We've got a rental firm that hires out machines to packing plants for seasonal peaks, and they want a collaborative palletizing cell: one self-contained unit with a robot arm that takes cartons off the customer's conveyor and stacks them on two pallets, so that one fills while the other is changed. Count on 300 a year. Pallets are 1,000 x 1,200 x 150 mm, cartons about 340 x 220 x 235 mm and up to 20 kg. It has to reach every corner of the pallet, stack to 2 m above the floor, and do about five cartons a minute over two shifts.

These things get moved a lot and bumped by pallet trucks. With both pallets in, it should stand on 3.2 x 2 m of floor. Between jobs it travels by forklift (forks up to 150 x 50 mm) through doors 2.4 m wide and 2.1 m high, so keep it under 600 kg without pallets. Sites give us one 230 V, 16 A socket and air at 6 bar; stay within 3 kW. The arm should be IP54, and its end needs the standard ISO 9409-1-50-4-M6 face, because some customers bring their own gripper. People walk up to it all day, so work to ISO 10218. After an emergency stop or a power cut nothing may drop, neither arm nor carton, and a pinned person must be freed even when the drives are dead. If a customer wrecks an arm, the rental firm wants to swap it on site without opening it.

Works cost should stay below €30,000. We're a welding and sheet-metal shop with lathes and mills. I won't pay more than €15,000 for any one tool, and two fitters build each cell.

The designer's answer:

**The low far corner and the full stack**

I start with the pallets. The layout that fits this floor is a plinth with a pallet on each side, loaded from the operator's end, with the conveyor at the other end. The plinth is 740 wide and each pallet's centre lies 874 from the middle. The farthest carton's centre is then 1,264 to the side and 486 along from the arm's turning axis, a radius of 1,354.

The arm must set a carton down there on the bare pallet, with its top at 385, and it must also work over a stack 2,000 high. I want the shoulder above the stack top for the high layers, so that the links pass over finished cartons. A fixed shoulder at 2,078 would need links of 1,909 mm in total to reach the low corner: √(1,346² + 1,354²), with the gripper's foam 339 below the wrist. It would also stand too tall for a 2.1 m door.

So the arm rides on a lift. With 600 mm of stroke the shoulder moves between 1,478 and 2,078. The low corner then takes √(1,346² + 754²) = 1,543 mm, and I make the links 825 and 740, together 1,565. At the top of the stroke the foam reaches about 2,540 above the farthest carton, against the 2,265 or so needed to bring the last one in over its neighbours. With the lift down and the upper arm level, the highest point is the base cap at 1,619.

The upper arm stands 220 beside the turning axis. The shoulder's end sweeps a radius of about 350, which passes a stack that begins 374 out.

**Five joints, and what the shoulder carries**

Cartons stay level, so I need the base, shoulder, elbow, wrist pitch and tool turn, and no sixth joint. The cost aim decides this: another joint means another reducer, motor, brake, two encoders and a board. It would also add about 4 kg at the wrist, or 61 N m at the shoulder.

At full stretch the shoulder holds the carton, gripper and tool joint, 29 kg at 1.565 m = 445 N m. The forearm adds about 125 and the elbow drive with its tube about 110, so 680 N m in all. The size 50 strain wave reducer is rated 688, and I rate the joint at 685. That needs 4.3 N m at the motor before losses, from a motor of 6.5. At 100°/s and 160:1 it turns at 2,667 rpm, under its 2,700. The elbow holds about 250 N m against 380. The wrist's 52 N m lets a 20 kg carton hang up to 265 mm off centre.

The base and elbow share one motor, and the two wrist joints share a whole drive. All five joints have the same order of parts: output, reducer, frameless motor, brake, encoders, board, cap. Cables and hose run through hollow shafts, so nothing hangs outside to be torn off. In the first four joints the air hose lies on the axis and ends in a swivel over the board, so the joint doesn't twist it. The tool joint has a rotary union.

The upper arm is a 110 x 5 aluminium tube. Its turned seats of 109 see 30 MPa even with the shoulder's 1,100 N m peak (1,100,000 / 37,100 mm³). At the pin holes that triples to 90, or 55 at the daily 680 N m, against about 95 in fatigue, so stiffness sets the diameter, not strength.

**A lift that holds without its belt**

The column, arm and load come to about 130 kg, or 1.3 kN. A 25 x 10 ball screw is driven by a 750 W servo through a 2:1 belt: 2.4 N m x 2 x 2π / 0.01 m gives 3.0 kN before losses, and I rate it at 2.5 kN. Since a belt can break, a second brake of 5 N m sits on the screw itself, where the load asks for 2 N m.

The column is a 160 mm aluminium extrusion running on two size 25 rails, on a welded steel mast of 260 x 140 x 8. With the arm stretched away from the mast, the guide blocks see about 860 N m over their 250 spacing, or 1.7 kN each against 26.5. Welding pulls a mast out of true, so the rail pads and the seats of the screw's bridge are ground in one set-up after stress relief. Peelable shims then set the screw parallel to the rails.

**Standing, moving and being hit**

The plinth is a 12 mm deck on 10 mm skirts, with fork pockets from the side that are open 190 x 80. Taking 510 kg as centred near the column, its side feet at 325 give 166 kg m against the stretched arm's 69. That is thin for a machine that brakes hard. Two outriggers at the conveyor end move the side tipping line out to about 580 from the column, and they carry the stops that square up the pallets. They bolt on, because the forklift needs the plinth's sides. Four brackets take M12 floor anchors. Whether it stands through a hard stop, and what a pallet truck's blow does to outriggers and stops, isn't shown and has to be worked out.

**Making 300 a year**

The joint housings are A356 sand castings, milled afterwards. A die-casting tool would break the €15,000 limit, and the shoulder housing cut from solid would start as a 28 kg block. Plinth and cabinet are our own trade: laser-cut plate, bent 2 mm sheet, welded and powder-coated. Caps, flanges and shafts are turned. Reducers, motors, brakes, encoders, rails, screw and controls are bought.

The fitters build three units side by side: the plinth with its mast, the column with its screw and drive, and the arm on a bench from foot to wrist. The column is bolted to the guide blocks, the cabinet is lowered over it, and the arm goes on whole with eight M8 screws from below, 13 mm clear of the column. Its cable and hose plug in behind a lid in the column. A swap follows the same route and opens no joint, but the arm weighs about 75 kg and needs a hoist.

**Gripping, stopping and letting go**

The foam plate has 70 cells of 20 mm, 22,000 mm² in all, and a 340 x 220 carton covers every one. Holding 20 kg twice over takes 18 kPa, and the ejector pulls 70 on a tight surface. Each cell sits behind a 0.8 mm hole, so an uncovered one leaks little.

On a stop the drives brake. After 0.5 s the safety relay cuts them and all brakes close. The shoulder's brake holds 8 x 160 = 1,280 N m against 680. The vacuum valve is bistable and stays open without current.

For a pinned person with dead drives there is a key switch round the corner from the screen. It shorts the motors and then lifts one chosen brake. It draws on the 48 V supply, so it works with the contactors open but not with the mains off. The loaded shoulder sinks at 4.25 / 0.49 / 160 = 0.054 rad/s, about 85 mm/s at the wrist.

**Check against the brief**

- Pallet corners: met, with 22 mm of link length to spare at the lowest far corner, or 17 with the foam squeezed by 10. A carton much lower than 235 would be out of reach there.
- Stack of 2 m: met for reach. Link clearance over a full stack is to be tested.
- 20 kg: not shown. The shoulder's 680 N m at full reach is an estimate for a carton held centrally, with under 1% in hand and acceleration not counted. The links have to be weighed and the cycle's torque worked out; if its mean passes 688, the shoulder needs a larger reducer.
- Five a minute, two shifts: to be tested. The lift makes only 100 mm/s, so it should move once per layer (2.4 s) and leave the strokes to the arm. The motors' heat and the reducers' life at that pace are still to be calculated.
- Floor: met, 2,780 x 1,736 over outriggers and anchor brackets. The pallet passes the plinth with only 4 mm, so the skirts will get scraped.
- Forks and doors: met with the outriggers off, about 1.9 m wide and 1.6 m high, plus the lift of the forks.
- 600 kg: met by estimate as drawn, with 110 left for the rest. The groups add up to 490 (plinth 210, lift 125, cabinet 75, arm 75, gripper 5), still without battery, receiver, scanners and crank. To be weighed with them.
- 230 V, 3 kW: the arm is held to 30 A at 48 V, or 1.44 kW, with 0.25 for the lift and 0.12 for controls. Met for lasting load. In short peaks the arm could draw 60 A, or 2.88 kW before losses and controls, so the controller caps it at 45 A, at some cost in pace: 2.16 kW, 2.4 from the mains at 90% efficiency, 2.8 with lift and controls. That doesn't yet prove the peak, as the efficiency is a guess and the battery's charging comes on top: it is to be measured, and the cap lowered if it passes 3 kW.
- Air at 6 bar: open. The ejector wants the full 6, and the 4 mm hose bore and swivels bored 2.8 take some of it. The drop must be calculated, and an ejector chosen for what is left.
- IP54 arm: O-rings seal the caps and rubber bands the first four joints, while the tool joint's 1 mm gap relies on the reducer's lip seals; to be tested. The foot is open to the column and so to the cabinet; its hollow shaft needs a seal round cables and hose. The cabinet is vented and open round the column, so it isn't IP54.
- Tool face: met for bolt circle and pin (four M6 on 50, pin 6). The ejector must be unscrewed first, and the 31.5 register is free for only 5 mm before the rotary union. A longer spigot needs a shorter union, and the register's H7 must be added to the tolerances.
- ISO 10218: missed so far, and to be assessed once the cell is guarded. At 120°/s the stretched wrist moves at 3.3 m/s, and the sensors in the cabinet's corners guard nobody. People come close at every site, so each cell must carry scanners on the guard socket that stop the arm before they are in its reach. Where they stand, how one pallet is then changed while the other fills, and how the arm is started from a console within its reach, has to be worked out.
- Nothing drops: the brakes hold by calculation; to be tested. Missed for the carton if the air fails as well: it falls. A power cut can stop the compressor too, so a battery must keep arm and controls alive, and an air receiver with a non-return valve the ejector, until the carton is set down; both have to be sized. If the main switch cut only the 230 V, the battery would leave the motors live for whoever works on the arm. So it has two auxiliary contacts in the safety relay's inputs, and turning it off opens the contactors as a stop does. The logic feed branches off ahead of them and would stay at 48 V, behind a 1 A fuse.
- Freeing a person: missed in a power cut, since the release has no battery; the one above must feed it, with charge left for this after the carton is down. With the mains on and the drives off it is to be tested. The lift stays braked in either case. The key only lets the arm sink, so the lift screw needs a hand crank to raise it off someone, with some stroke kept free above: through both closed brakes it takes at least 5 + 2 x 3.2 + 2 = 13.4 N m. Both ends of the screw are shut in, so room must be made to gear the crank out to the cabinet's front, clear of the pallets.
- Arm swap: met, with the hoist and with the lift raised by 150 mm or more. Lower down, the lid over the plugs is hidden in the cabinet.
- €30,000: not costed. That must be done before release, with quotes for the casting patterns against €15,000 each. Five joints, shared drives, sand castings and our own sheet and plate work serve it.

The arm's joints have no hard stops. Software limits alone protect the cables. Hard stops or safety-rated limits must be added before release.

**Passers-by and power cuts**

The model that follows lacks the scanners, battery, receiver and crank, and a safe way to change one pallet while the other fills and to start the arm from its console, and no cell may be released without them.

design.py (build123d, millimetres) builds the pieces and their assembly, and ends with product, the parts list, where each made piece names the folder of its shop programs. Its other words: bodies: what moves as one, the first standing still; joins: how the copies of a body hold; joints: a tree, each at 0 in the pose drawn; loose: taken away before the rest moves; stops: copies that meet at the end of a range; couples: gears, screws, belts and cables; cables: drawn only; order: each copy with the way it comes from, and how far; show: about six seconds of the product at work; yearly: how many are made in a year; spec: the ratings, loads, sizes and flows of such a product; drives: what moves each axis; tools: tool points with their payload; unit: two parts of one bought reducer or screw; tolerances: datums, sizes and fits that matter, by piece. Part 1 of 5:

FILE: design.py
"""Collaborative palletizing cell: plinth, console cabinet, lifting column, five-axis arm and foam vacuum gripper."""

from collections import defaultdict, namedtuple
from dataclasses import dataclass
from functools import cache
from math import acos, cos, pi, radians, sin, sqrt, tan

from build123d import *


# ---------------------------------------------------------------- plinth
PLINTH_W, DECK_Z, PLINTH_LIFT = 740, 140, 6
PLINTH_L = 1550  # far end
DECK_T, SKIRT_T = 12, 10
DECK_HOLE_D, DECK_HOLE_AT = 40, (294, 72)
FORK_W, FORK_H, FORK_WALL, FORK_Y = 200, 100, 5, (700, 1050)  # fork pockets
FOOT_PLATE, FOOT_PLATE_T, FOOT_PLATE_Z, FOOT_M = 70, 15, 45, 16
FOOT_Y, SPANNER_GAP = (300, 1470), 100  # the levelling feet, and the notch in front of each
EYE_SHORT, EYE_Z = 8, 112  # a pallet's sensor looks at its side, so far short of its stops
HAND_HOLE, DECK_PORT, LEAD_PORT = (110, 60, 8, 1287, 85), (-60, 535), 16  # the sensors' service holes, and the way of their leads
CONDUIT, CONDUIT_WALL, CONDUIT_Y = 16, 1.5, (590, 1160)  # guards those leads under the fork pockets
ANCHOR_X, ANCHOR_W, ANCHOR_H, ANCHOR_TOE, ANCHOR_T = 332, 76, 56, 68, 6
ANCHOR_PAD_T, ANCHOR_SCREWS = 25, [(x, z) for x in (-25, 25) for z in (22, 44)]
RIGGER_Y, RIGGER_W, RIGGER_H, RIGGER_WALL, RIGGER_END = 1490, 50, 80, 4, 1390
RIGGER_FLANGE, RIGGER_FLANGE_T, RIGGER_CAP_T, RIGGER_FOOT_X = (110, 96), 10, 3, 1230
RIGGER_SCREWS = [(y, z) for y in (-40, 40) for z in (70, 115)]
STOP_X = (650, 1200)  # two stops on each outrigger set its pallet home and square

# ---------------------------------------------------------------- cabinet
CAB_W, CAB_FRONT, CAB_BACK, CAB_TOP, CAB_KNEE, CAB_CORNER = 352, 14, 1155, 1140, 862, 24
SHEET, BEND_R, CAB_FLANGE = 2, 2, 22
CAB_RIDGE = CAB_FRONT + CAB_TOP - CAB_KNEE
CAB_BOLT_X, CAB_BOLT_Y, REAR_FLANGE, REAR_BOLT_X = 161, (130, 340, 550), 26, (-100, 0, 100)
DOOR_FRONT, DOOR_BACK, DOOR_LOW, DOOR_HIGH, DOOR_KNEE, DOOR_GAP = 78, 614, 180, 1101, 880, 2
DOOR_LIP, DOOR_LAP = 9, 26  # the frame behind the door
HINGE_Z, HINGE_H, HINGE_LEAF, HINGE_T, HINGE_SCREW = (294, 918), 50, 23, 6, (17, 15)
LOCK_Y, LOCK_Z = 130, (272, 714)
PANEL_HOLE = 22.5  # IEC 60947-5-1 mounting hole
SCREEN_W, SCREEN_H, SCREEN_UP, SCREEN_T, DISPLAY = 336, 270, 254, 4, (246, 184)
SCREEN_BODY, SCREEN_STUDS = (286, 222, 40), [(x, y) for x in (-156, 156) for y in (-110, 110)]
BUTTON_PITCH, BUTTON_UP = 56, 60
LAMP_X, LAMP_Y = 125, 474
SWITCH_Z, SWITCH_PLATE = 634, 64
VENT_Z, VENT, VENT_CUT, VENT_SCREW, FAN_SCREW = 277, 150, 125, 68, 52.5
SENSOR_Z, SENSOR_M = 193, 18
HATCH_Y, HATCH_Z, HATCH_LAP = (640, 1110), (175, 640), 20  # service opening in the right side, abreast of belt, screw and rails
OUTLET_Z, AIR_AT, INLET_AT = 960, (148, 240), (-140, 240)
INLET_FLANGE, INLET_CUT, INLET_SCREW = 62, 42, 23.5  # IEC 60309 inlet, 16 A, 2 poles and earth
LINE_SOCKETS = {"Line socket": (148, 400), "Guard socket": (148, 460)}  # on the rear panel
RELEASE_AT = (72, 780)  # the key of the brake release: round the right corner, in reach of one who stands at the screen
GEAR_X, GEAR_T, GEAR_Y, GEAR_Z = 156, 3, (104, 588), (200, 868)  # electrical plate
GEAR_POSTS = [(y, z) for y in (GEAR_Y[0] + 12, GEAR_Y[1] - 12) for z in (GEAR_Z[0] + 12, GEAR_Z[1] - 12)]
GEAR_EARTH = (565, 500)
DIN_Z, DIN_Y, DIN_L = 580, 330, 400  # EN 60715 rail 35 x 7.5
# screwed units: middle (y, z), width, height, depth
UNITS = {"Arm controller": (260, 765, 240, 150, 90), "Lift servo drive": (470, 755, 55, 170, 160), "Arm supply": (290, 385, 278, 178, 64),
         "Mains filter": (500, 270, 58, 100, 45), "Braking resistor": (550, 740, 30, 165, 40), "Vacuum valve": (520, 430, 36, 80, 40)}
# units on the rail: middle y, width, height, depth
MODULES = {"Breaker": [(170, 36, 84, 70)], "Contactor": [(225, 45, 78, 86), (275, 45, 78, 86)], "Safety relay": [(314, 23, 99, 114)],
           "Control supply": [(352, 40, 125, 113)], "Arm breaker": [(394, 18, 84, 70)], "Terminal row": [(460, 90, 60, 47)], "Logic fuse": [(514, 16, 72, 57)]}

# ---------------------------------------------------------------- lift (x and y from the column's axis)
AXIS_Y, COLUMN, COLUMN_TOP = 836, 160, 1372
COLUMN_WALL, COLUMN_GUSSET, COLUMN_BOLT = 6, 34, 68
COLUMN_GAP, FACING = 5, 0.5  # round the column in the cabinet's top; milled off each face between the guide blocks and the ball nut
HEAD_T, NECK, NECK_H, ADAPTER, ADAPTER_CUT = 12, 118, 30, 204, 19
ADAPTER_T, FLANGE_T = 12, 22  # the square plate is the column's adapter and the flange of the arm's foot
PILOT_D, CABLE_BORE, NECK_BOLT = 70, 52, 42
HAND_W, HAND_H, HAND_Z, HAND_R = 80, 140, 1245, 10  # the hand hole in the column's right face, where the arm is plugged in
LID_W, LID_H, LID_T, LID_PLAY, LID_SCREW = 110, 152, 3, 0.3, (49, 56)  # its lid lies flush, and passes into the cabinet
SHELF_Z, SHELF_X, SHELF_W, SHELF_LEG, SHELF_SCREW = 1185, 34, 72, 34, (25, 26)  # the bracket behind it
SOCKET_AT, COUPLING_AT, PLUG_L = (51, -19), (51, 20), 55  # the trunk cable's socket and the hose's union on that bracket
PILOT_PLAY, SPIGOT_PLAY = 0.1, 0.04  # off the shaft; a collar's screws close the spigot's play and clamp it
LIFT_DOWN, LIFT_UP, OVERRUN = 150, 450, 5  # the working stroke, and the way from each of its ends to the buffers
MAST_W, MAST_D, MAST_WALL, MAST_TOP, MAST_CAP_T = 260, 140, 8, 1120, 12
PAD_W, PAD_T, PAD_L, PAD_GRIND, PAD_PINS = 45, 10, 920, 0.5, (60, 460, 860)  # ground flats that hold the rails clear of the mast's welds
SOLE_W, SOLE_Y, SOLE_T = 290, (-215, 315), 20
SOLE_BOLTS = [(x, y) for x in (-125, 125) for y in (-195, -70, 45)] + [(x, 118) for x in (-50, 50)] + [(x, 304) for x in (-110, 110)]
RAIL_X, RAIL_Y, RAIL_Z, RAIL_W, RAIL_L, RAIL_PITCH, RAIL_HOLES = 106, 138.5, 168, 23, 945, 60, 16  # size 25 profile rail
BLOCK_H, BLOCK_HOLES, BLOCK_SPAN, BLOCK_LOW = 40, 35, 250, 35
CARRIAGE_W, CARRIAGE_H, CARRIAGE_T, CARRIAGE_BOLTS = 272, 320, 19, (172, 236, 300)
BUFFER_D, BUFFER_H, BUFFER_X = 20, 15, 106
POST_D, POST_H, POST_X, POST_Y = 24, 32.5, 95, (-150, -15)
LAND_W, SHIM_T = 30, 0.5  # the posts stand on two lands that are ground square to the rail pads, each on a shim that is peeled to set the screw parallel to the rails
BRIDGE_W, BRIDGE_Y, BRIDGE_T, SUPPORT_H, SUPPORT_PCD = 220, (-205, 62), 11.5, 45, 70
BOSS_D, BOSS_H, BOSS_WEB, BOSS_PCD, BOSS_BORE, BRAKE_HUB = 122, 22, 12, 108, 41, 25  # the bearing block, with the screw's own brake
SERVO_PILOT, SERVO_TRAVEL, SERVO_SLOT, BRAKE_LEAD_AT = 70, (-2, 6), 6, (72, -55)  # the motor slides in slots, to fit and tighten the belt
BELT_CENTRES, PULLEY_TEETH, BELT_PITCH, BELT_W, SERVO_PCD, DRIVE_END = 149.2, (40, 20), 5, 15, 90, 16  # HTD 5M
GUARD_T, GUARD_GAP, GUARD_SCREW = 1.5, 2, 100
SCREW_D, SCREW_LEAD, SCREW_L, NUT_D, NUT_PCD, NUT_PLATE_T, NUT_PLATE_Z = 25, 10, 720, 40, 51, 19, 446
SLEEVE_D, SLEEVE_WALL, SLEEVE_L, SLEEVE_SEAT = 62, 2, 700, 7  # keeps cable and hose off the screw
CHAIN_OUT, CHAIN_MOVING, CHAIN_FIXED, CHAIN_PORT, CHAIN_PORT_D = 24, (-25, 550), (-165, 700), 640, 25  # the clamps of the cable loop
LIMIT_X, LIMIT_Z, LIMIT_GAP, LIMIT_LEADS = 0, (195, 1075), 1.5, 60  # end switches
TRIP_W, TRIP_R, TRIP_SHORT = 40, 6, 3.5  # a notch in each end of the carriage: its floor trips the switch, and stands so far short of its axis where the stroke ends
POSTS = [(s * POST_X, y) for s in (-1, 1) for y in POST_Y]
SOLE_TOP = DECK_Z + SOLE_T
MAST_Y = RAIL_Y + PAD_T - PAD_GRIND
BRIDGE_TOP = SOLE_TOP + POST_H + BRIDGE_T
BELT_Z = SOLE_TOP + 19
CARRIAGE_Z = SOLE_TOP + BUFFER_H + OVERRUN + LIFT_DOWN
COLUMN_LOW = NUT_PLATE_Z + NUT_PLATE_T
MOUNT_Z = COLUMN_TOP + HEAD_T + NECK_H + ADAPTER_T

# ---------------------------------------------------------------- arm
SHOULDER_H, UPPER_ARM, FOREARM = 202, 825, 740
SHOULDER_SEAM, UPPER_OFFSET, ELBOW_SEAM, WRIST_SEAM, TOOL_OFFSET = 124, 220, 87, 72, 150  # sideways from the base axis
SWING, UPPER_RISE, FOREARM_DROP, TOOL_TURN = -11, 39, 60, 2
SEAM, BAND_T, CAST_WALL = 1, 1.5, 6
BAND_STRETCH, BAND_WIPE = 1, 0.3  # off its diameter, and onto the next housing
FOOT_D, FOOT_BLEND = 190, 2
FOOT_PILOT_H, FOOT_ROOM, FOOT_BOLT, FOOT_DOWEL = 5, 140, (93, 50), (60, 60)  # the bolts stand 13 off the column, for socket and driver
GLAND_X, UNION_X, PLUG_POST, BASE_PLUG_SCREWS = 16, -9, 40, [(4, -34), (4, 34)]  # where the arm's tails of cable and hose leave its foot
FOOT_EARTH = (GLAND_X + 5, 30)  # the cable's earth core ends under the foot's top
LUG_W, LUG_H, LUG_OUT = 84, 24, ADAPTER / 2
UPPER_D, UPPER_WALL, FORE_D, FORE_WALL, SOCKET_DEPTH = 110, 5, 88, 4, 38
PIN_D, PIN_L, PIN_IN, PIN_SPREAD = 6, 12, 9, 35  # cross pins of the bonded tubes
PIN_PRESS = 0.02  # a hole that holds an m6 pin is reamed so much under size
JOURNAL, BEARING_D, BEARING_W, SHIELD_T, SHIELD_PILOT = 35, 47, 7, 6, 5  # 6807
SHIELD_PLAY = 0.08  # of the end shield in its register
BEARING_GAP = 0.6  # behind the rear bearing: the reducer locates the rotor along its axis, and the bearing is bonded where it comes to lie
SENSE_T, RING_D, RING_T, READER_T, READER_AT, BOARD_POST = 3, 44, 4, 6, [(-26.5, -7), (-26.5, 7)], 10  # encoders
BOARD_T, NOTCH_X, NOTCH_W, LEAD_X, LEAD_W, CUP_SLOT = 1.6, 29.5, 30, -34, 10, 18  # the ways of cables and leads are open, so that their plugs need no threading
TIE_HOLE = 2.2  # in each board: a tie through it holds what leaves the hollow shaft, so that no twist reaches a plug
# A bridge over each board holds the hose's swivel on the joint's axis: its standoffs, and the lines of its two arms on their way to the board's screws
HOSE_BRIDGES = {"Large": (12, {45: [(-2, 7), (11, 17), (13, 27)], 315: [(-2, -7), (11, -17), (13, -27)]}), "Small": (6, {135: [(-5, 4)], 225: [(-5, -4)]})}
FORK_GAP, FORK_PLAY, FORK_HUB, BRIDGE_ARM = 7, 0.2, (-13, 3.2, 8), 7  # the fork in its hub takes the flats of a swivel, or of the torque tube
FITTING_D, FITTING_H, HOSE_NUT, SWIVEL_LUG = 9, 8, 8, (-8, 0)  # the hose's swivels and its last elbow
HEAT_PAD, HEAT_PADS = 22, {"U": (19, 33.5), "V": (39.5, 0), "W": (19, -33.5)}  # under the legs of a large board's bridge
KEY_PLAY, KEY_CORNER = 0.06, 2.5  # of the slot in a collar that takes the output flange's pin
CAP_SPIGOT, CORD = 6, 1.5
TOOL_FACE, TOOL_D, TOOL_PCD, TOOL_PILOT = 112, 63, 50, 31.5  # ISO 9409-1-50-4-M6
STEM_D, STEM_WALL, STEM_L, STEM_HEAD_T, STEM_FOOT_D, STEM_FOOT_T = 32, 3, 185, 6, 82, 8
SWIVEL_L, SPINDLE_D, NOSE_D = 32, 14, 12  # the rotary union in the tool flange, and the ejector's nose
TORQUE_D, TORQUE_BORE, TORQUE_SEAT, TORQUE_FLAT, TORQUE_FLOAT = 9, 4, 10, 4, 1  # the tube that holds the union's spindle still and brings it the air
GRIP_W, GRIP_L, GRIP_T, GRIP_R, FOAM_T = 245, 330, 19, 4, 20
GASKET_T, GASKET_GAP = 1, 0.85  # free and squeezed
PORT_T, PORT_PITCH, PORT_GRID, PORT_D, CELL_D, CHANNEL_W, CHANNEL_H = 2, 30, (7, 10), 0.8, 20, 14, 12

# ---------------------------------------------------------------- the work
PALLET, PALLET_X, PALLET_Y = (1000, 1200, 150), 874, 780
STACK, STACK_X, STACK_Y, CARTON_H = (896, 1040), (-914, 828), 712, 234
PALLET_HOME = PALLET_Y + PALLET[1] / 2
PALLET_EYE = PALLET_HOME - EYE_SHORT, EYE_Z

# Hollow strain wave units, high-torque series, 50 and 40 of the slim cup type; z = 0 is the flange's seat, the output looks to -z
Gear = namedtuple("Gear", "size ratio rated peak moment od flange pcd count screw body depth out ring out_pcd out_count out_screw bore shaft stub stub_end stub_pcd stub_screw grams")
GEAR_50 = Gear(50, 160, 688, 1534, 1000, 190, 16, 177, 18, 6, 160, 46, 32, 134, 100, 12, 8, 52, 62, 70, 56, 61, 4, (6400, 2600, 1600))
GEAR_45 = Gear(45, 120, 523, 1070, 1127, 190, 16, 177, 18, 6, 160, 44, 32, 134, 100, 12, 8, 52, 62, 70, 52, 61, 4, (6800, 2000, 860))
GEAR_40 = Gear(40, 120, 382, 802, 580, 160, 14, 146, 16, 6, 127, 36, 30, 104, 80, 12, 8, 46, 55, 64, 44, 55, 4, (3700, 1150, 600))
GEAR_20 = Gear(20, 100, 52, 107, 187, 90, 8, 83, 12, 3, 74, 25.5, 19, 62, 46, 8, 4, 21, 26, 32, 31.5, 25.5, 3, (938, 276, 120))
# Frameless motors, 48 V; constant: N m for the root of a watt lost in the winding
Motor = namedtuple("Motor", "od stack overhang gap bore rim slots torque constant rpm grams")
MOTOR_130 = Motor(130, 30, 6.5, 98, 82, 2.5, 24, 6.5, 0.7, 2700, (850, 540, 540))
MOTOR_115 = Motor(115, 30, 6.5, 87, 72, 2.5, 24, 5.1, 0.55, 2800, (660, 420, 440))
MOTOR_60 = Motor(60, 18, 4.5, 45, 37, 1.8, 18, 0.9, 0.16, 3000, (120, 95, 62))
# The drive boards, with the mouths of their sockets, all on top; the small one has notches for the cables. lane: where the leads rise; plus: the side of that pole
Board = namedtuple("Board", "d hole notched inner_power outer_power motor inner_bus outer_bus brake motor_encoder output_encoder thermistor tie lane plus power_pitch phase_pitch")
BOARD_118 = Board(118, 26, False, (-30, 0), (4.5, 42), (49.5, 0), (-15, 17), (-1.5, 20), (-48, -16), (-35, -16), (-35, -26), (47, -23), (11, 11), -64, -1, 7.2, 10)
BOARD_78 = Board(78, 18, True, (-17.5, 0), (13.5, 16), (18, -15.5), (20, 4.5), (20, -3.5), (-13.5, 28), (-2.5, 28), (9.5, 28), (11, -28), (11.5, 0), -35.2, 1, 5, 3.5)
# What stands behind the motor, in two sizes; the large end shield is a cup that leads the board's heat to the housing
Rear = namedtuple("Rear", "name pilot lip shield pcd screw post brake brake_h brake_pcd flats bore tube tube_bore lead board")
LARGE = Rear("Large", 92, 12, 122, 108, 4, 30, 92, 22, 82, 33, 29, 26, 22, 3, BOARD_118)
SMALL = Rear("Small", 50, 6, 76, 69, 3, 20, 62, 13, 55, 34, 31.5, 19, 15, 1.4, BOARD_78)
BRAKES = {"Large": (LARGE, 8), "Elbow": (LARGE, 5), "Small": (SMALL, 1.5)}  # N m: each holds its joint, and in the large joints stays under the peak of its reducer


@dataclass(frozen=True)
class Joint:
    """One joint, in its own frame: z = 0 on the reducer's seat, +z toward the cap, +x along the housing's branch."""

    name: str
    kit: str  # joints of one kit share the pieces of their drive
    gear: Gear
    motor: Motor
    brake: str
    barrel: tuple  # (radius, z) of the skin after the mouth, up to the cap
    mouth_r: float
    branch_z: float
    branch: tuple  # (radius, x) of the skin
    branch_room: tuple
    blend: float
    cap_h: float
    cap_bore: float
    collar: float  # what the output flange plugs into: its diameter, bore, the flange's thickness, its radial screws
    spigot: float
    disc: float
    radial: tuple

    rear = property(lambda j: BRAKES[j.brake][0])
    lip = property(lambda j: j.gear.flange + j.gear.screw + 1)
    stack_z = property(lambda j: j.gear.depth + j.motor.overhang + 3.5)
    stack_end = property(lambda j: j.stack_z + j.motor.stack)
    cup_end = property(lambda j: j.stack_end + j.motor.overhang + 1.5 + j.rear.lip)
    sense_z = property(lambda j: j.cup_end + SHIELD_T + j.rear.post)
    board_z = property(lambda j: j.sense_z + SENSE_T + BOARD_POST)
    tube_end = property(lambda j: j.sense_z + SENSE_T + READER_T)
    back = property(lambda j: -j.gear.out - j.disc)
    radius = property(lambda j: j.barrel[-1][0])
    cap_z = property(lambda j: j.barrel[-1][1])


J1 = Joint("Base", "Base", GEAR_45, MOTOR_115, "Large", ((98, 192),), 98, 81, ((74, 0), (98, 104), (98, SHOULDER_SEAM)),
           ((67, 0), (80, 55), (80, SHOULDER_SEAM)), 3, 30, 170, 194, 0, 17, (0, 0))
J2 = Joint("Shoulder", "Shoulder", GEAR_50, MOTOR_130, "Large", ((99, 168),), 99, 72, ((86, 0), (86, 128, 4), (60, 158, 6), (60, 174)),
           ((79, 0), (79, 122, 6), (50, 129, 3), (50, 174)), 5, 20, 170, 196, 170, 12, (24, 6))
J3 = Joint("Elbow", "Elbow", GEAR_40, MOTOR_115, "Elbow", ((83, 4), (85, 34), (85, 191)), 83, 111, ((66, 0), (66, 103, 2), (61, 107, 2), (61, 141, 2), (63, 144, 2), (63, 152)),
           ((59, 0), (59, 92, 6), (50, 104, 6), (50, 152)), 10, 41, 144, 164, 140, 12, (20, 6))
J4 = Joint("Wrist", "Wrist", GEAR_20, MOTOR_60, "Small", ((53, 4), (53, 122)), 50, 59, ((49, 0), (49, 100, 20), (47.5, 112)),
           ((40, 0), (40, 112)), 4, 8, 80, 100, 82, 8, (12, 4))
J5 = Joint("Tool", "Wrist", GEAR_20, MOTOR_60, "Small", ((48, 122),), 48, 48, ((42, 0), (50, 60), (50, TOOL_OFFSET - WRIST_SEAM)),
           ((36, 0), (38, 30), (38, TOOL_OFFSET - WRIST_SEAM)), 4, 8, 80, 0, 0, 8, (0, 0))
JOINTS = J1, J2, J3, J4, J5
RIBS = {J2: (7, 10.5, 6), J3: (6, 9.5, 5)}  # grooves in the cap: count, pitch, width
RIB_DEPTH = 4
# The forearm's elbow has no drive: z = 0 on its mouth
KNUCKLE_L, KNUCKLE_ROUND = 192, 26
KNUCKLE_BRANCH, KNUCKLE_ROOM = ((58, 0), (58, 98, 10), (50, 110, 10), (50, 130)), ((51, 0), (51, 72, 8), (40, 88, 6), (40, 130))

PITCH = {3: 0.5, 4: 0.7, 5: 0.8, 6: 1, 8: 1.25, 10: 1.5, 12: 1.75, 16: 2}
CLEAR = {3: 3.4, 4: 4.5, 5: 5.5, 6: 6.6, 8: 9, 10: 11, 12: 13.5}
SOCKET_HEAD = {3: 5.5, 4: 7, 5: 8.5, 6: 10, 8: 13, 10: 16, 12: 18}
COUNTERBORE = {3: 6, 4: 8, 5: 10, 6: 11, 8: 15, 10: 18, 12: 20}
BUTTON_HEAD = {3: (5.7, 1.65), 4: (7.6, 2.2), 5: (9.5, 2.75), 6: (10.5, 3.3), 8: (14, 4.4), 10: (17.5, 5.5)}
NUTS = {4: (7, 3.2), 5: (8, 4.7), 16: (24, 14.8)}
UP, DOWN, LOW = (0, 0, 1), (0, 0, -1), (Align.CENTER, Align.CENTER, Align.MIN)


# ================================================================ sketches and holes
def segments(points):
    """Lines (a, b) and arcs (a, b, centre) round corners (u, v) or (u, v, k): k > 0 is a radius, k < 0 a chamfer."""
    corners = []
    for before, here, after in zip([points[-1], *points], points, [*points[1:], points[0]]):
        p, k = Vector(*here[:2]), here[2] if len(here) > 2 else 0
        if not k:
            corners.append((p, p, None))
            continue
        u, v = (Vector(*before[:2]) - p).normalized(), (Vector(*after[:2]) - p).normalized()
        half = acos(u.dot(v)) / 2
        leg = k / tan(half) if k > 0 else -k
        corners.append((p + u * leg, p + v * leg, p + (u + v).normalized() * (k / sin(half)) if k > 0 else None))
    chain = []
    for (a, b, centre), (following, _, _) in zip(corners, [*corners[1:], corners[0]]):
        chain += [(a, b) if centre is None else (a, b, centre), (b, following)]
    return [s for s in chain if (s[1] - s[0]).length > 1e-6]


def outline(points, plane=Plane.XY):
    edges = []
    for a, b, *centre in segments(points):
        if centre:
            middle = centre[0] + ((a + b) / 2 - centre[0]).normalized() * (a - centre[0]).length
        edges.append(Edge.make_three_point_arc(a, middle, b) if centre else Edge.make_line(a, b))
    return plane * Face(Wire(edges))


def spun(profile, plane=Plane.XY):
    """A profile of (radius, height) turned about the plane's z."""
    return Solid.revolve(outline(profile, Plane.XZ), 360, Axis.Z).moved(plane.location)


def prism(points, height, plane=Plane.XY):
    return Solid.extrude(outline(points, plane), plane.z_dir * height)


def oblong(x0, y0, x1, y1, k=0):
    return [(x0, y0, k), (x1, y0, k), (x1, y1, k), (x0, y1, k)]


def centred(width, height, k=0, x=0, y=0):
    return oblong(x - width / 2, y - height / 2, x + width / 2, y + height / 2, k)


def hoop(bore, outside, z0, z1, k=0):
    return oblong(bore / 2, z0, outside / 2, z1, k)


def circle(diameter, count, start=0):
    return [(diameter / 2 * cos(a), diameter / 2 * sin(a)) for a in (radians(start + 360 * i / count) for i in range(count))]


def corners(x, y=None):
    return [(a * x, b * (y or x)) for a, b in ((1, 1), (-1, 1), (-1, -1), (1, -1))]


def downward(z):
    return Plane((0, 0, z), x_dir=(1, 0, 0), z_dir=UP)


def upward(z):
    """Holes that are drilled from below; the points keep their x and y."""
    return Plane((0, 0, z), x_dir=(1, 0, 0), z_dir=DOWN)


# kind: drill, ream or tap; head and sink: a counterbore, or with sink 0 a countersink; pitch: of a thread
Bore = namedtuple("Bore", "at way kind d depth through head sink pitch")


def bores(kind, d, depth, plane, points, through=False, head=0, sink=0, pitch=0):
    """Holes that enter the plane against its normal."""
    flip = -1 if plane.z_dir.Z < -0.999 else 1
    return [Bore(plane.from_local_coords((u, flip * v, 0)), -plane.z_dir, kind, d, depth, through, head, sink, pitch) for u, v in points]


def clearance(m, depth, plane, points, sink=0):
    return bores("drill", CLEAR[m], depth, plane, points, True, COUNTERBORE[m] if sink else 0, sink)


def tapped(m, depth, plane, points, through=False, fine=0):
    return bores("tap", m, depth, plane, points, through, pitch=fine or PITCH[m])


def radial(plane, radius, z, angles):
    """Planes that touch a cylinder about the plane's z, looking outward."""
    return [Plane(plane.from_local_coords((radius * cos(a), radius * sin(a), z)), x_dir=plane.z_dir, z_dir=plane.x_dir * cos(a) + plane.y_dir * sin(a)) for a in map(radians, angles)]


def pilot_depth(b):
    """How deep the drill's full diameter goes."""
    return b.depth + (0 if b.through else {"tap": 2 * b.pitch, "ream": 1, "drill": 0}[b.kind])


def pilot_d(b):
    return round(b.d - {"tap": b.pitch, "ream": 0.2, "drill": 0}[b.kind] + 0.001, 1)


def cutter(b):
    r, core, deep = b.d / 2, pilot_d(b) / 2, pilot_depth(b)
    mouth = [(b.head / 2, 0.5), (b.head / 2, -b.sink), (r, -b.sink)] if b.sink else [(b.head / 2, 0.5), (b.head / 2, 0), (r, r - b.head / 2)] if b.head else [(r, 0.5)]
    floor = [(r, -b.depth - 0.5), (0, -b.depth - 0.5)] if b.through else [(r, -b.depth), *([(core, -b.depth), (core, -deep)] if deep > b.depth else []), (0, -deep - 0.3 * 2 * core)]
    return spun([(0, 0.5), *mouth, *floor], Plane(b.at, z_dir=-b.way))


def finished(builder, holes=(), **sizes):
    """Drills the holes, and hands them on with the piece, with whatever sizes the machinist needs."""
    if holes:
        add([cutter(b) for b in holes], mode=Mode.SUBTRACT)
    piece = builder.part
    piece.sizes = dict(sizes, holes=list(holes))
    return piece


def turned(profile, holes=()):
    with BuildPart() as piece:
        revolve(outline(profile, Plane.XZ), Axis.Z)
        return finished(piece, holes, profile=profile)


def plate(shape, thickness, holes=(), windows=(), rounds=()):
    """A flat piece on z = 0; windows and rounds (diameter, points) are cut with its outline."""
    with BuildPart() as piece:
        with BuildSketch():
            add(outline(shape))
            for window in windows:
                add(outline(window), mode=Mode.SUBTRACT)
            for diameter, points in rounds:
                with Locations(*points):
                    Circle(diameter / 2, mode=Mode.SUBTRACT)
        extrude(amount=thickness, dir=UP)
        return finished(piece, holes, shape=shape, thickness=thickness, windows=windows, rounds=rounds)


def box_tube(width, height, wall, length, holes=()):
    with BuildPart() as tube:
        with BuildSketch():
            RectangleRounded(width, height, 1.5 * wall)
            RectangleRounded(width - 2 * wall, height - 2 * wall, 0.5 * wall, mode=Mode.SUBTRACT)
        extrude(amount=length)
        return finished(tube, holes, section={"type": "box", "w": width, "h": height, "wall": wall, "r": 1.5 * wall}, length=length)


def pierce(plane, diameter, points, thickness=SHEET):
    """Round holes through a sheet that lies under the plane."""
    add([Solid.make_cylinder(diameter / 2, thickness + 0.2, Plane(plane.from_local_coords((u, v, 0.1)), z_dir=-plane.z_dir)) for u, v in points], mode=Mode.SUBTRACT)


def window(plane, shape, thickness=SHEET):
    add(prism(shape, -thickness - 0.2, plane.offset(0.1)), mode=Mode.SUBTRACT)


# ================================================================ plinth
SKIRT_TOP = DECK_Z - DECK_T
RIGGER_L = RIGGER_END - RIGGER_CAP_T - PLINTH_W / 2 - RIGGER_FLANGE_T
RIGGER_Z = DECK_Z - RIGGER_H / 2
STOP_L = RIGGER_Y - RIGGER_W / 2 - RIGGER_CAP_T - PALLET_HOME
CAB_BOLTS = [(s * CAB_BOLT_X, y) for s in (-1, 1) for y in CAB_BOLT_Y]
REAR_BOLTS = [(x, CAB_BACK + REAR_FLANGE - 12) for x in REAR_BOLT_X]


def make_deck():
    top = downward(DECK_T)
    holes = tapped(10, DECK_T, top, [(x, AXIS_Y + y) for x, y in SOLE_BOLTS], True) + tapped(6, DECK_T, top, CAB_BOLTS + REAR_BOLTS, True)
    return plate(oblong(-PLINTH_W / 2, 0, PLINTH_W / 2, PLINTH_L), DECK_T, holes, rounds=[(DECK_HOLE_D, [DECK_HOLE_AT]), (LEAD_PORT, [DECK_PORT])])


def make_end_skirt():
    return plate(oblong(-PLINTH_W / 2, PLINTH_LIFT, PLINTH_W / 2, SKIRT_TOP), SKIRT_T)


def make_side_skirt():
    pockets = [centred(FORK_W - 2 * FORK_WALL, FORK_H - 2 * FORK_WALL - 10, 8, y, SKIRT_TOP - FORK_H / 2 - 5) for y in FORK_Y]
    holes = tapped(8, SKIRT_T, downward(SKIRT_T), [(RIGGER_Y + y, z) for y, z in RIGGER_SCREWS], True)
    holes += tapped(SENSOR_M, SKIRT_T, downward(SKIRT_T), [PALLET_EYE], True, 1)
    h, (first, *rest) = SPANNER_GAP / 2, oblong(SKIRT_T, PLINTH_LIFT, PLINTH_L - SKIRT_T, SKIRT_TOP)
    notches = [p for y in FOOT_Y for p in ((y - h, PLINTH_LIFT), (y - h, FOOT_PLATE_Z, 8), (y + h, FOOT_PLATE_Z, 8), (y + h, PLINTH_LIFT))]
    return plate([first, *notches, *rest], SKIRT_T, holes, [*pockets, centred(*HAND_HOLE)])


def make_fork_tube():
    return box_tube(FORK_W, FORK_H, FORK_WALL, PLINTH_W - 2 * SKIRT_T)


def make_foot_plate():
    return plate(centred(FOOT_PLATE, FOOT_PLATE, -8), FOOT_PLATE_T, tapped(FOOT_M, FOOT_PLATE_T, downward(FOOT_PLATE_T), [(0, 0)], True))


def make_anchor_pad():
    return plate(oblong(-ANCHOR_W / 2, PLINTH_LIFT + 4, ANCHOR_W / 2, ANCHOR_H, 2), ANCHOR_PAD_T, tapped(8, 16, downward(ANCHOR_PAD_T), ANCHOR_SCREWS))


ANCHOR_HOLES = clearance(8, ANCHOR_T, Plane.XZ.offset(ANCHOR_T), ANCHOR_SCREWS)


def make_anchor_bracket():
    t = ANCHOR_T
    with BuildPart() as bracket:
        extrude(outline([(0, 0, 2.5 * t), (0, ANCHOR_H), (-t, ANCHOR_H), (-t, t, 1.5 * t), (-ANCHOR_TOE, t), (-ANCHOR_TOE, 0)], Plane.YZ), ANCHOR_W / 2, both=True)
        pierce(downward(t), 14, [(0, 20 - ANCHOR_TOE)], t)  # for an M12 floor anchor
        return finished(bracket, ANCHOR_HOLES)


def make_outrigger():
    underside = Plane((0, -RIGGER_H / 2, RIGGER_FOOT_X - PLINTH_W / 2 - RIGGER_FLANGE_T), x_dir=(1, 0, 0), z_dir=(0, -1, 0))
    return box_tube(RIGGER_W, RIGGER_H, RIGGER_WALL, RIGGER_L, bores("drill", FOOT_M + 4, RIGGER_WALL, underside, [(0, 0)], True))


def make_outrigger_flange():
    width, height = RIGGER_FLANGE
    return plate(oblong(-width / 2, DECK_Z - height, width / 2, DECK_Z, 4), RIGGER_FLANGE_T, rounds=[(CLEAR[8], RIGGER_SCREWS)])


def make_pallet_stop():
    underside = Plane((0, -RIGGER_H / 2, STOP_L / 2), x_dir=(1, 0, 0), z_dir=(0, -1, 0))
    return box_tube(RIGGER_W, RIGGER_H, RIGGER_WALL, STOP_L, bores("drill", 4, RIGGER_WALL, underside, [(0, 0)], True))  # vented for welding


def make_lead_conduit():
    return box_tube(CONDUIT, CONDUIT, CONDUIT_WALL, CONDUIT_Y[1] - CONDUIT_Y[0])


def make_outrigger_cap():
    return plate(centred(RIGGER_W, RIGGER_H, 1.5 * RIGGER_WALL), RIGGER_CAP_T)


# ================================================================ cabinet; its sheets are drawn in the cell's frame
HALF = CAB_W / 2
SLOPE = Plane((0, CAB_FRONT, CAB_KNEE), x_dir=(1, 0, 0), z_dir=(0, -1, 1))
FRONT = Plane.XZ.offset(-CAB_FRONT)
LEFT = Plane((-HALF, 0, 0), x_dir=(0, -1, 0), z_dir=(-1, 0, 0))
RIGHT = Plane.YZ.offset(HALF)
REAR = Plane((0, CAB_BACK, 0), x_dir=(-1, 0, 0), z_dir=(0, 1, 0))
GEAR_FACE = Plane((GEAR_X, 0, 0), x_dir=(0, -1, 0), z_dir=(-1, 0, 0))
CUT_CORNERS = [Plane((s * (HALF - CAB_CORNER / 2), CAB_FRONT + CAB_CORNER / 2, 0), x_dir=(1, s, 0), z_dir=(s, -1, 0)) for s in (-1, 1)]
HINGE_Y = DOOR_BACK + DOOR_GAP / 2
HATCH_ROWS = [[a - HATCH_LAP / 2 + (b - a + HATCH_LAP) * i / 3 for i in range(4)] for a, b in (HATCH_Y, HATCH_Z)]
HATCH_SCREWS = [(y, z) for i, y in enumerate(HATCH_ROWS[0]) for k, z in enumerate(HATCH_ROWS[1]) if i % 3 == 0 or k % 3 == 0]
INLET_SCREWS = [(INLET_AT[0] + u, INLET_AT[1] + v) for u, v in corners(INLET_SCREW)]
CHAIN_EARS = [(0, -21), (0, 21)]
BUTTONS = [(i * BUTTON_PITCH, BUTTON_UP) for i in range(-2, 3)]


def mirrored(points):
    """Points given as (y, z), for a plane that is seen from the left."""
    return [(-p[0], *p[1:]) for p in points]


def door_shape(grow, k=3):
    knee, front, top = DOOR_KNEE + grow * tan(pi / 8), DOOR_FRONT - grow, DOOR_HIGH + grow
    return [(front, DOOR_LOW - grow, k), (DOOR_BACK + grow, DOOR_LOW - grow, k), (DOOR_BACK + grow, top, k), (front + top - knee, top, k), (front, knee, k)]


def hatch_shape(grow, k):
    return oblong(HATCH_Y[0] - grow, HATCH_Z[0] - grow, HATCH_Y[1] + grow, HATCH_Z[1] + grow, k)


def hinge_screws(side):
    return [(HINGE_Y + side * HINGE_SCREW[0], z + s * HINGE_SCREW[1]) for z in HINGE_Z for s in (-1, 1)]


def vent_cut(plane, z):
    window(plane, centred(VENT_CUT, VENT_CUT, 3, 0, z))
    pierce(plane, CLEAR[4], [(x, z + y) for x, y in corners(VENT_SCREW)])


def side_sheet(s):
    """The blank of a side, with the flange that is bolted to the deck."""
    x, y0 = s * HALF, CAB_FRONT + CAB_CORNER
    section = [(x, CAB_TOP), (x, DECK_Z, BEND_R + SHEET), (x - s * CAB_FLANGE, DECK_Z), (x - s * CAB_FLANGE, DECK_Z + SHEET), (x - s * SHEET, DECK_Z + SHEET, BEND_R), (x - s * SHEET, CAB_TOP)]
    add(prism(section, y0 - CAB_BACK, Plane.XZ.offset(-y0)))
    add(prism([(y0, DECK_Z), (CAB_BACK, DECK_Z), (CAB_BACK, CAB_TOP), (CAB_RIDGE, CAB_TOP, BEND_R + SHEET), (y0, CAB_KNEE + CAB_CORNER)], CAB_W + 2, Plane.YZ.offset(-HALF - 1)), mode=Mode.INTERSECT)
    for start, end in ((y0 - 1, y0 + 3), (CAB_BACK - 4, CAB_BACK + 1)):  # clear of the front and rear panels
        add(prism(oblong(-HALF - 1, start, HALF + 1, end), BEND_R + SHEET + 1, downward(DECK_Z)), mode=Mode.SUBTRACT)
    pierce(downward(DECK_Z + SHEET), CLEAR[6], [(s * CAB_BOLT_X, y) for y in CAB_BOLT_Y])


def make_left_side():
    with BuildPart() as side:
        side_sheet(-1)
        window(LEFT, mirrored(door_shape(DOOR_GAP, 5)))
        pierce(LEFT, CLEAR[4], mirrored(hinge_screws(1)))
        return finished(side)


def make_right_side():
    with BuildPart() as side:
        side_sheet(1)
        pierce(RIGHT, CLEAR[6], GEAR_POSTS)
        pierce(RIGHT, CLEAR[5], [(AXIS_Y + CHAIN_FIXED[0] + u, CHAIN_FIXED[1] + v) for u, v in CHAIN_EARS])
        pierce(RIGHT, PANEL_HOLE, [RELEASE_AT])
        window(RIGHT, hatch_shape(0, 10))
        pierce(RIGHT, 5.4, HATCH_SCREWS)
        return finished(side)


def make_front_panel():
    flat, lean, inset = HALF - CAB_CORNER, SHEET * sqrt(0.5), SHEET * tan(pi / 8)
    tip, back = HALF - SHEET / 2, CAB_FRONT + CAB_CORNER - SHEET / 2
    half = [(flat, CAB_FRONT, BEND_R + SHEET), (tip, back), (tip - lean, back + lean), (flat - inset, CAB_FRONT + SHEET, BEND_R)]
    shoulder, run = CAB_KNEE - lean, CAB_CORNER * sqrt(0.5)
    with BuildPart() as panel:
        add(prism(half + mirrored(half)[::-1], CAB_KNEE + CAB_CORNER - DECK_Z, downward(DECK_Z)))
        add(Solid.make_box(2 * flat + 2.4, 8, 40, Plane((-flat - 1.2, CAB_FRONT - 1, shoulder))), mode=Mode.SUBTRACT)
        for s, corner in zip((-1, 1), CUT_CORNERS):  # the cut corners rise with the console
            rise = [(s * (0.2 - run), shoulder), (s * (3 - run), shoulder), (s * run, shoulder + CAB_CORNER - 2), (s * run, shoulder + 40), (s * (0.2 - run), shoulder + 40)]
            add(prism(rise, -6, corner.offset(2)), mode=Mode.SUBTRACT)
        pierce(FRONT, PANEL_HOLE, [(0, SWITCH_Z)])
        vent_cut(FRONT, VENT_Z)
        return finished(panel, [b for corner in CUT_CORNERS for b in bores("drill", SENSOR_M + 0.5, SHEET, corner, [(0, SENSOR_Z)], True)])


def make_console():
    lean, inset, inner = SHEET * sqrt(0.5), SHEET * tan(pi / 8), HALF - SHEET
    section = [(CAB_FRONT, CAB_KNEE), (CAB_RIDGE, CAB_TOP, BEND_R + SHEET), (CAB_BACK, CAB_TOP), (CAB_BACK, CAB_TOP - SHEET), (CAB_RIDGE + inset, CAB_TOP - SHEET, BEND_R), (CAB_FRONT + lean, CAB_KNEE - lean)]
    with BuildPart() as console:
        extrude(outline(section, Plane.YZ), inner, both=True)
        for s in (-1, 1):
            window(SLOPE, [(s * (HALF - CAB_CORNER - 1), -sqrt(2)), (s * HALF, -sqrt(2)), (s * HALF, CAB_CORNER * sqrt(2))])
        window(SLOPE, centred(SCREEN_BODY[0] + 2, SCREEN_BODY[1] + 2, 2, 0, SCREEN_UP))
        pierce(SLOPE, CLEAR[4], [(x, SCREEN_UP + y) for x, y in SCREEN_STUDS])
        pierce(SLOPE, PANEL_HOLE, BUTTONS)
        window(downward(CAB_TOP), centred(COLUMN + 2 * COLUMN_GAP, COLUMN + 2 * COLUMN_GAP, 4, 0, AXIS_Y))
        pierce(downward(CAB_TOP), PANEL_HOLE, [(-LAMP_X, LAMP_Y), (LAMP_X, LAMP_Y)])
        return finished(console)


def make_rear_panel():  # its flange points outward, so that its screws are reached from outside
    inner, toe, top = CAB_BACK - SHEET, CAB_BACK + REAR_FLANGE, CAB_TOP - SHEET
    section = [(inner, top), (inner, DECK_Z, BEND_R + SHEET), (toe, DECK_Z), (toe, DECK_Z + SHEET), (CAB_BACK, DECK_Z + SHEET, BEND_R), (CAB_BACK, top)]
    with BuildPart() as panel:
        extrude(outline(section, Plane.YZ), HALF - SHEET, both=True)
        vent_cut(REAR, OUTLET_Z)
        pierce(REAR, PANEL_HOLE, [AIR_AT, *LINE_SOCKETS.values()])
        pierce(REAR, INLET_CUT, [INLET_AT])
        pierce(REAR, CLEAR[4], INLET_SCREWS)
        pierce(downward(DECK_Z + SHEET), CLEAR[6], REAR_BOLTS)
        return finished(panel)


def make_side_cover():
    return plate(hatch_shape(HATCH_LAP, 6), SHEET, rounds=[(CLEAR[4], HATCH_SCREWS)])


def make_door():
    return plate(door_shape(0), SHEET, rounds=[(CLEAR[4], hinge_screws(-1)), (PANEL_HOLE, [(LOCK_Y, z) for z in LOCK_Z])])


def make_door_frame():
    return plate(door_shape(DOOR_LAP), SHEET, windows=[door_shape(-DOOR_LIP, 6)], rounds=[(CLEAR[4], hinge_screws(1))])


def unit_ears(name):
    """Where a unit's screws stand, from its middle."""
    _, _, width, height, _ = UNITS[name]
    return corners(width / 2 - 15, height / 2 + 7) if width > 100 else [(0, height / 2 + 7), (0, -height / 2 - 7)]


DIN_SCREWS = [(DIN_Y + s * (DIN_L / 2 - 10), DIN_Z) for s in (-1, 1)]


def make_electrical_plate():
    points = [(y + u, z + v) for name, (y, z, *_) in UNITS.items() for u, v in unit_ears(name)] + DIN_SCREWS + [GEAR_EARTH]
    return plate(oblong(GEAR_Y[0], GEAR_Z[0], GEAR_Y[1], GEAR_Z[1], 4), GEAR_T, tapped(4, GEAR_T, downward(GEAR_T), points, True), rounds=[(CLEAR[6], GEAR_POSTS)])


# ================================================================ lift; x and y from the column's axis
CARRIAGE_Y = COLUMN / 2 - FACING
CARRIAGE_SEAT = CARRIAGE_Z + CARRIAGE_H + 2 - COLUMN_LOW
BUFFERS = [(s * BUFFER_X, CARRIAGE_Y + CARRIAGE_T / 2) for s in (-1, 1)]
RAIL_BOLTS = [(RAIL_L - (RAIL_HOLES - 1) * RAIL_PITCH) / 2 + i * RAIL_PITCH for i in range(RAIL_HOLES)]
BLOCKS = [(s * RAIL_X, BLOCK_LOW + i * BLOCK_SPAN) for s in (-1, 1) for i in (0, 1)]
BLOCK_BOLTS = clearance(6, CARRIAGE_T, downward(CARRIAGE_T), [(x + u, z + v) for x, z in BLOCKS for u, v in corners(BLOCK_HOLES / 2)], 6)
COLUMN_BOLTS = [(s * COLUMN_BOLT, z) for s in (-1, 1) for z in CARRIAGE_BOLTS]
NUT_BOLTS = [(NUT_PCD / 2 * cos(radians(a)), NUT_PCD / 2 * sin(radians(a))) for a in (-45, 0, 45, 135, 180, 225)]
SERVO_BOLTS = [(x, y - BELT_CENTRES) for x, y in circle(SERVO_PCD, 4, 45)]
FOOT_BOLTS = corners(*FOOT_BOLT) + corners(*FOOT_BOLT[::-1])
LUG_SCREWS = [(5.5 - LUG_OUT, s * (LUG_W / 2 - 5)) for s in (-1, 1)]
PAD_Z = RAIL_Z + (RAIL_L - PAD_L) / 2
PAD_FACE = Plane.XZ.offset(PAD_T / 2 - PAD_GRIND)
PAD_PIN_HOLES = bores("ream", PIN_D - PIN_PRESS, PAD_T - PAD_GRIND, PAD_FACE, [(-(RAIL_W + PIN_D) / 2, z) for z in PAD_PINS], True)


def make_mast_sole():
    top, land = downward(SOLE_T), SOLE_T - SHIM_T
    holes = tapped(8, land, downward(land), POSTS, True) + tapped(6, SOLE_T, top, BUFFERS, True) + clearance(10, SOLE_T, top, SOLE_BOLTS)
    with BuildPart() as sole:
        with BuildSketch():
            add(outline(oblong(-SOLE_W / 2, SOLE_Y[0], SOLE_W / 2, SOLE_Y[1], 8)))
            with Locations((0, MAST_Y + MAST_D / 2)):
                Circle(15, mode=Mode.SUBTRACT)
        extrude(amount=SOLE_T, dir=UP)
        with Locations(*[(0, y, land) for y in POST_Y]):
            Box(SOLE_W, LAND_W, SHIM_T, align=LOW, mode=Mode.SUBTRACT)
        return finished(sole, holes, thickness=SOLE_T)

def make_mast():
    face = Plane.XZ.offset(MAST_D / 2)
    holes = bores("drill", 8, MAST_WALL, face, [(s * RAIL_X, RAIL_Z - SOLE_TOP + z) for s in (-1, 1) for z in RAIL_BOLTS], True)  # for the tips of the rails' screws
    holes += tapped(12, MAST_WALL, face, [(LIMIT_X, z - SOLE_TOP) for z in LIMIT_Z], True, 1)
    holes += bores("drill", LEAD_PORT, MAST_WALL, Plane.YZ.offset(MAST_W / 2), [(0, LIMIT_LEADS)], True)  # for the switches' leads
    return box_tube(MAST_W, MAST_D, MAST_WALL, MAST_TOP - SOLE_TOP, holes)


def make_rail_pad():  # the right rail is set against three pins, the left one by the carriage
    with BuildPart() as pad:
        extrude(outline(centred(PAD_W, PAD_T)), PAD_L, dir=UP)
        split(bisect_by=PAD_FACE, keep=Keep.BOTTOM)
        return finished(pad, tapped(6, PAD_T - PAD_GRIND, PAD_FACE, [(0, RAIL_Z - PAD_Z + z) for z in RAIL_BOLTS], True) + PAD_PIN_HOLES)


def make_mast_cap():
    x, notch, front, throat, back = MAST_W / 2 + 8, COLUMN / 2 + 8, CARRIAGE_Y - 4, RAIL_Y - 12, MAST_Y + MAST_D + 6
    shape = [(-x, front, 4), (-notch, front, 4), (-notch, throat, 8), (notch, throat, 8), (notch, front, 4), (x, front, 4), (x, back, 4), (-x, back, 4)]
    return plate(shape, MAST_CAP_T, tapped(6, MAST_CAP_T, downward(MAST_CAP_T), BUFFERS, True))


def make_bridge_post():
    return turned([(CLEAR[8] / 2, 0), (POST_D / 2, 0, -0.5), (POST_D / 2, POST_H, -0.5), (CLEAR[8] / 2, POST_H)])


# Two like guards close the belt in; each is drawn about the bridge's middle, with z = 0 on the bridge's underside
GUARD_X, GUARD_Y = BRIDGE_W / 2 + GUARD_T, (BRIDGE_Y[1] - BRIDGE_Y[0]) / 2 + GUARD_T
GUARDS = [Pos(0, sum(BRIDGE_Y) / 2, 0) * Rot(0, 0, turn) for turn in (0, 180)]
GUARD_FRONT, GUARD_SIDE = Plane.XZ.offset(GUARD_Y), Plane.YZ.offset(GUARD_X)
GUARD_POINTS = [(s * GUARD_SCREW, BRIDGE_T / 2) for s in (-1, 1)]


def make_belt_guard():
    x, y, t = GUARD_X, GUARD_Y, GUARD_T
    section = [(2 * t - x, -y), (x, -y, 2 * t), (x, y - 2 * t), (x - t, y - 2 * t), (x - t, t - y, t), (2 * t - x, t - y)]
    with BuildPart() as guard:
        extrude(outline(section, downward(GUARD_GAP - POST_H)), POST_H + BRIDGE_T - GUARD_GAP, dir=UP)
        pierce(GUARD_SIDE, CLEAR[4], GUARD_POINTS, t)
        return finished(guard)


def make_drive_bridge():
    top, shift, travel = downward(BRIDGE_T), sum(SERVO_TRAVEL) / 2, SERVO_TRAVEL[1] - SERVO_TRAVEL[0]
    holes = tapped(6, BRIDGE_T, top, BOSS_BOLTS, True) + clearance(8, BRIDGE_T, top, POSTS) + bores("drill", 10, BRIDGE_T, top, [BRAKE_LEAD_AT], True, 12)
    holes += [b for place in GUARDS for b in tapped(4, 10, Plane(place * GUARD_SIDE.location).offset(-GUARD_T), GUARD_POINTS)]
    with BuildPart() as bridge:
        with BuildSketch():
            add(outline(oblong(-BRIDGE_W / 2, BRIDGE_Y[0], BRIDGE_W / 2, BRIDGE_Y[1], 8)))
            Circle(LARGE.brake / 2 + 1, mode=Mode.SUBTRACT)
            with Locations((0, shift - BELT_CENTRES)):
                SlotCenterToCenter(travel, SERVO_PILOT + 1, rotation=90, mode=Mode.SUBTRACT)
            with Locations(*[(x, y + shift) for x, y in SERVO_BOLTS]):
                SlotCenterToCenter(travel, SERVO_SLOT, rotation=90, mode=Mode.SUBTRACT)
        extrude(amount=BRIDGE_T, dir=UP)
        return finished(bridge, holes, thickness=BRIDGE_T)


def brake_screws(rear):
    return circle(rear.brake_pcd, 3, 90)


BOSS_BOLTS = circle(BOSS_PCD, 4, 45)
BOSS_HOLES = clearance(6, BOSS_H, downward(BOSS_H), BOSS_BOLTS)


def make_bearing_block():  # the screw's support stands on it, and the screw's brake hangs in it
    seat, web, top = LARGE.brake / 2 + 0.05, BOSS_H - BOSS_WEB, downward(BOSS_H)
    profile = [(seat, 0, -0.5), (BOSS_D / 2, 0, -0.5), (BOSS_D / 2, BOSS_H, -0.5), (BOSS_BORE / 2, BOSS_H, -0.5), (BOSS_BORE / 2, web), (seat, web)]
    holes = tapped(6, BOSS_WEB, top, circle(SUPPORT_PCD, 4, 45), True) + tapped(4, BOSS_WEB, top, [(x, -y) for x, y in brake_screws(LARGE)], True)
    return turned(profile, BOSS_HOLES + holes)


def make_carriage_plate():
    holes = BLOCK_BOLTS + clearance(10, CARRIAGE_T, downward(CARRIAGE_T), COLUMN_BOLTS)
    x, left, right = CARRIAGE_W / 2, LIMIT_X - TRIP_W / 2, LIMIT_X + TRIP_W / 2
    low, high = LIMIT_Z[0] + TRIP_SHORT + LIFT_DOWN - CARRIAGE_Z, LIMIT_Z[1] - TRIP_SHORT - LIFT_UP - CARRIAGE_Z
    bottom, top = ([(-x, end, 4), (left, end, 4), (left, floor, TRIP_R), (right, floor, TRIP_R), (right, end, 4), (x, end, 4)] for end, floor in ((0, low), (CARRIAGE_H, high)))
    return plate(bottom + top[::-1], CARRIAGE_T, holes)


def make_nut_plate():
    floor = NUT_PLATE_T - SLEEVE_SEAT
    with BuildPart() as nut_plate:
        extrude(outline(centred(COLUMN - 2, COLUMN - 2, 4)), NUT_PLATE_T, dir=UP)
        with Locations((0, 0, NUT_PLATE_T)):
            CounterBoreHole((NUT_D + 1) / 2, SLEEVE_D / 2 + 0.1, SLEEVE_SEAT)
        holes = clearance(10, NUT_PLATE_T, downward(NUT_PLATE_T), corners(COLUMN_BOLT)) + tapped(6, floor, downward(floor), NUT_BOLTS, True)
        return finished(nut_plate, holes, thickness=NUT_PLATE_T)


def make_screw_sleeve():
    return turned(hoop(SLEEVE_D - 2 * SLEEVE_WALL, SLEEVE_D, 0, SLEEVE_L))


def column_section():
    """Outline and hollow of the extrusion: a slot down each side, two fine lines down front and back."""
    h, inner = COLUMN / 2, COLUMN / 2 - COLUMN_WALL
    lines = [p for x in (-15, 15) for p in ((x - 1.5, -h), (x - 0.5, 1 - h), (x + 0.5, 1 - h), (x + 1.5, -h))]
    half = [(2 - h, -h), *lines, (h - 2, -h), (h, 2 - h), (h, -6), (h - 2.5, -4), (h - 2.5, 4), (h, 6), (h, h - 2)]
    hollow = [(COLUMN_GUSSET - inner, -inner), (inner - COLUMN_GUSSET, -inner), (inner, COLUMN_GUSSET - inner), (inner, inner - COLUMN_GUSSET)]
    return [points + [(-x, -y) for x, y in points] for points in (half, hollow)]


SHELF_SCREWS = [(s * SHELF_SCREW[0], -SHELF_SCREW[1]) for s in (-1, 1)]
SHELF_HOLES = bores("drill", CLEAR[3], COLUMN_WALL, Plane.YZ.offset(COLUMN / 2), [(y, SHELF_Z - COLUMN_LOW + z) for y, z in SHELF_SCREWS], True, 6.8)
LID_SEAT = Plane((COLUMN / 2 - LID_T, 0, HAND_Z - COLUMN_LOW), x_dir=(0, 1, 0), z_dir=(1, 0, 0))
LID_HOLES = bores("drill", CLEAR[3], LID_T, downward(LID_T), corners(*LID_SCREW), True, 6.8)


def make_column():
    outside, hollow = column_section()
    length, side = COLUMN_TOP - COLUMN_LOW, Plane.YZ.offset(COLUMN / 2)
    back = Plane((0, CARRIAGE_Y, CARRIAGE_Z - COLUMN_LOW), x_dir=(-1, 0, 0), z_dir=(0, 1, 0))
    holes = tapped(10, 23, downward(length), corners(COLUMN_BOLT)) + tapped(10, 18, upward(0), corners(COLUMN_BOLT))
    holes += tapped(10, 18, back, COLUMN_BOLTS) + tapped(3, 8, LID_SEAT, corners(*LID_SCREW)) + SHELF_HOLES
    holes += tapped(5, COLUMN_WALL, side, [(CHAIN_MOVING[0] + u, CHAIN_MOVING[1] - COLUMN_LOW + v) for u, v in CHAIN_EARS], True)
    holes += bores("drill", CHAIN_PORT_D, COLUMN_WALL, side, [(CHAIN_MOVING[0], CHAIN_PORT - COLUMN_LOW)], True)  # cable port
    with BuildPart() as column:
        with BuildSketch():
            add(outline(outside))
            add(outline(hollow), mode=Mode.SUBTRACT)
        extrude(amount=length, dir=UP)
        extrude(outline(oblong(-COLUMN, CARRIAGE_Y, COLUMN, COLUMN)), CARRIAGE_SEAT, dir=UP, mode=Mode.SUBTRACT)  # the carriage's seat, square to the faced ends
        add(prism(centred(LID_W + 2 * LID_PLAY, LID_H + 2 * LID_PLAY, HAND_R), LID_T, LID_SEAT), mode=Mode.SUBTRACT)
        add(prism(centred(HAND_W, HAND_H, HAND_R), LID_T - COLUMN_WALL, LID_SEAT), mode=Mode.SUBTRACT)
        return finished(column, holes, section={"type": "polygon", "outline": outside, "holes": [hollow]}, length=length)


def make_column_lid():
    return plate(centred(LID_W, LID_H, HAND_R), LID_T, LID_HOLES)


def make_socket_bracket():  # z = 0 on its top
    wall, t = COLUMN / 2 - COLUMN_WALL, SHEET
    section = [(SHELF_X, 0), (wall, 0, BEND_R + t), (wall, -SHELF_LEG), (wall - t, -SHELF_LEG), (wall - t, -t, BEND_R), (SHELF_X, -t)]
    with BuildPart() as bracket:
        extrude(outline(section, Plane.XZ), SHELF_W / 2, both=True)
        pierce(Plane.XY, PANEL_HOLE, [SOCKET_AT])
        pierce(Plane.XY, 12.5, [COUPLING_AT])
        return finished(bracket, tapped(3, t, Plane.YZ.offset(wall), SHELF_SCREWS, True))


def make_column_head():
    top = HEAD_T + NECK_H
    with BuildPart() as head:
        extrude(outline(centred(COLUMN, COLUMN, -2)), HEAD_T)
        extrude(outline(centred(NECK, NECK, 6)), top)
        add(spun([(0, 0), (PILOT_D / 2 - PILOT_PLAY / 2, 0), (PILOT_D / 2 - PILOT_PLAY / 2, top + 3, -0.5), (0, top + 3)]))  # pilot
        Hole(CABLE_BORE / 2)
        return finished(head, clearance(10, HEAD_T, downward(HEAD_T), corners(COLUMN_BOLT)) + tapped(12, 26, downward(top), corners(NECK_BOLT)))


NECK_BOLTS = clearance(12, ADAPTER_T + FOOT_PILOT_H, downward(ADAPTER_T + FOOT_PILOT_H), corners(NECK_BOLT))
FOOT_HOLES = clearance(8, ADAPTER_T, upward(0), FOOT_BOLTS, 6)  # the whole arm is bolted on from below, beside the column
FOOT_SHAPE = centred(ADAPTER, ADAPTER, -ADAPTER_CUT)


def make_adapter_plate():
    top, pilot = downward(ADAPTER_T), (FOOT_ROOM - PILOT_PLAY) / 2
    with BuildPart() as adapter:
        extrude(outline(FOOT_SHAPE), ADAPTER_T, dir=UP)
        add(spun([(0, 0), (pilot, 0), (pilot, FOOT_PILOT_H, -1), (0, FOOT_PILOT_H)], top))  # it centres the arm's foot
        Hole(PILOT_D / 2)
        return finished(adapter, NECK_BOLTS + FOOT_HOLES + bores("ream", 8 - PIN_PRESS, ADAPTER_T, top, [FOOT_DOWEL], True), thickness=ADAPTER_T + FOOT_PILOT_H)


# ================================================================ arm
J1_SEAT = SHOULDER_H - J1.branch_z
J2_SEAT = SHOULDER_SEAM + SEAM + J2.lip
J3_SEAT = ELBOW_SEAM + SEAM + J3.lip
J4_SEAT = WRIST_SEAM - SEAM - J4.lip
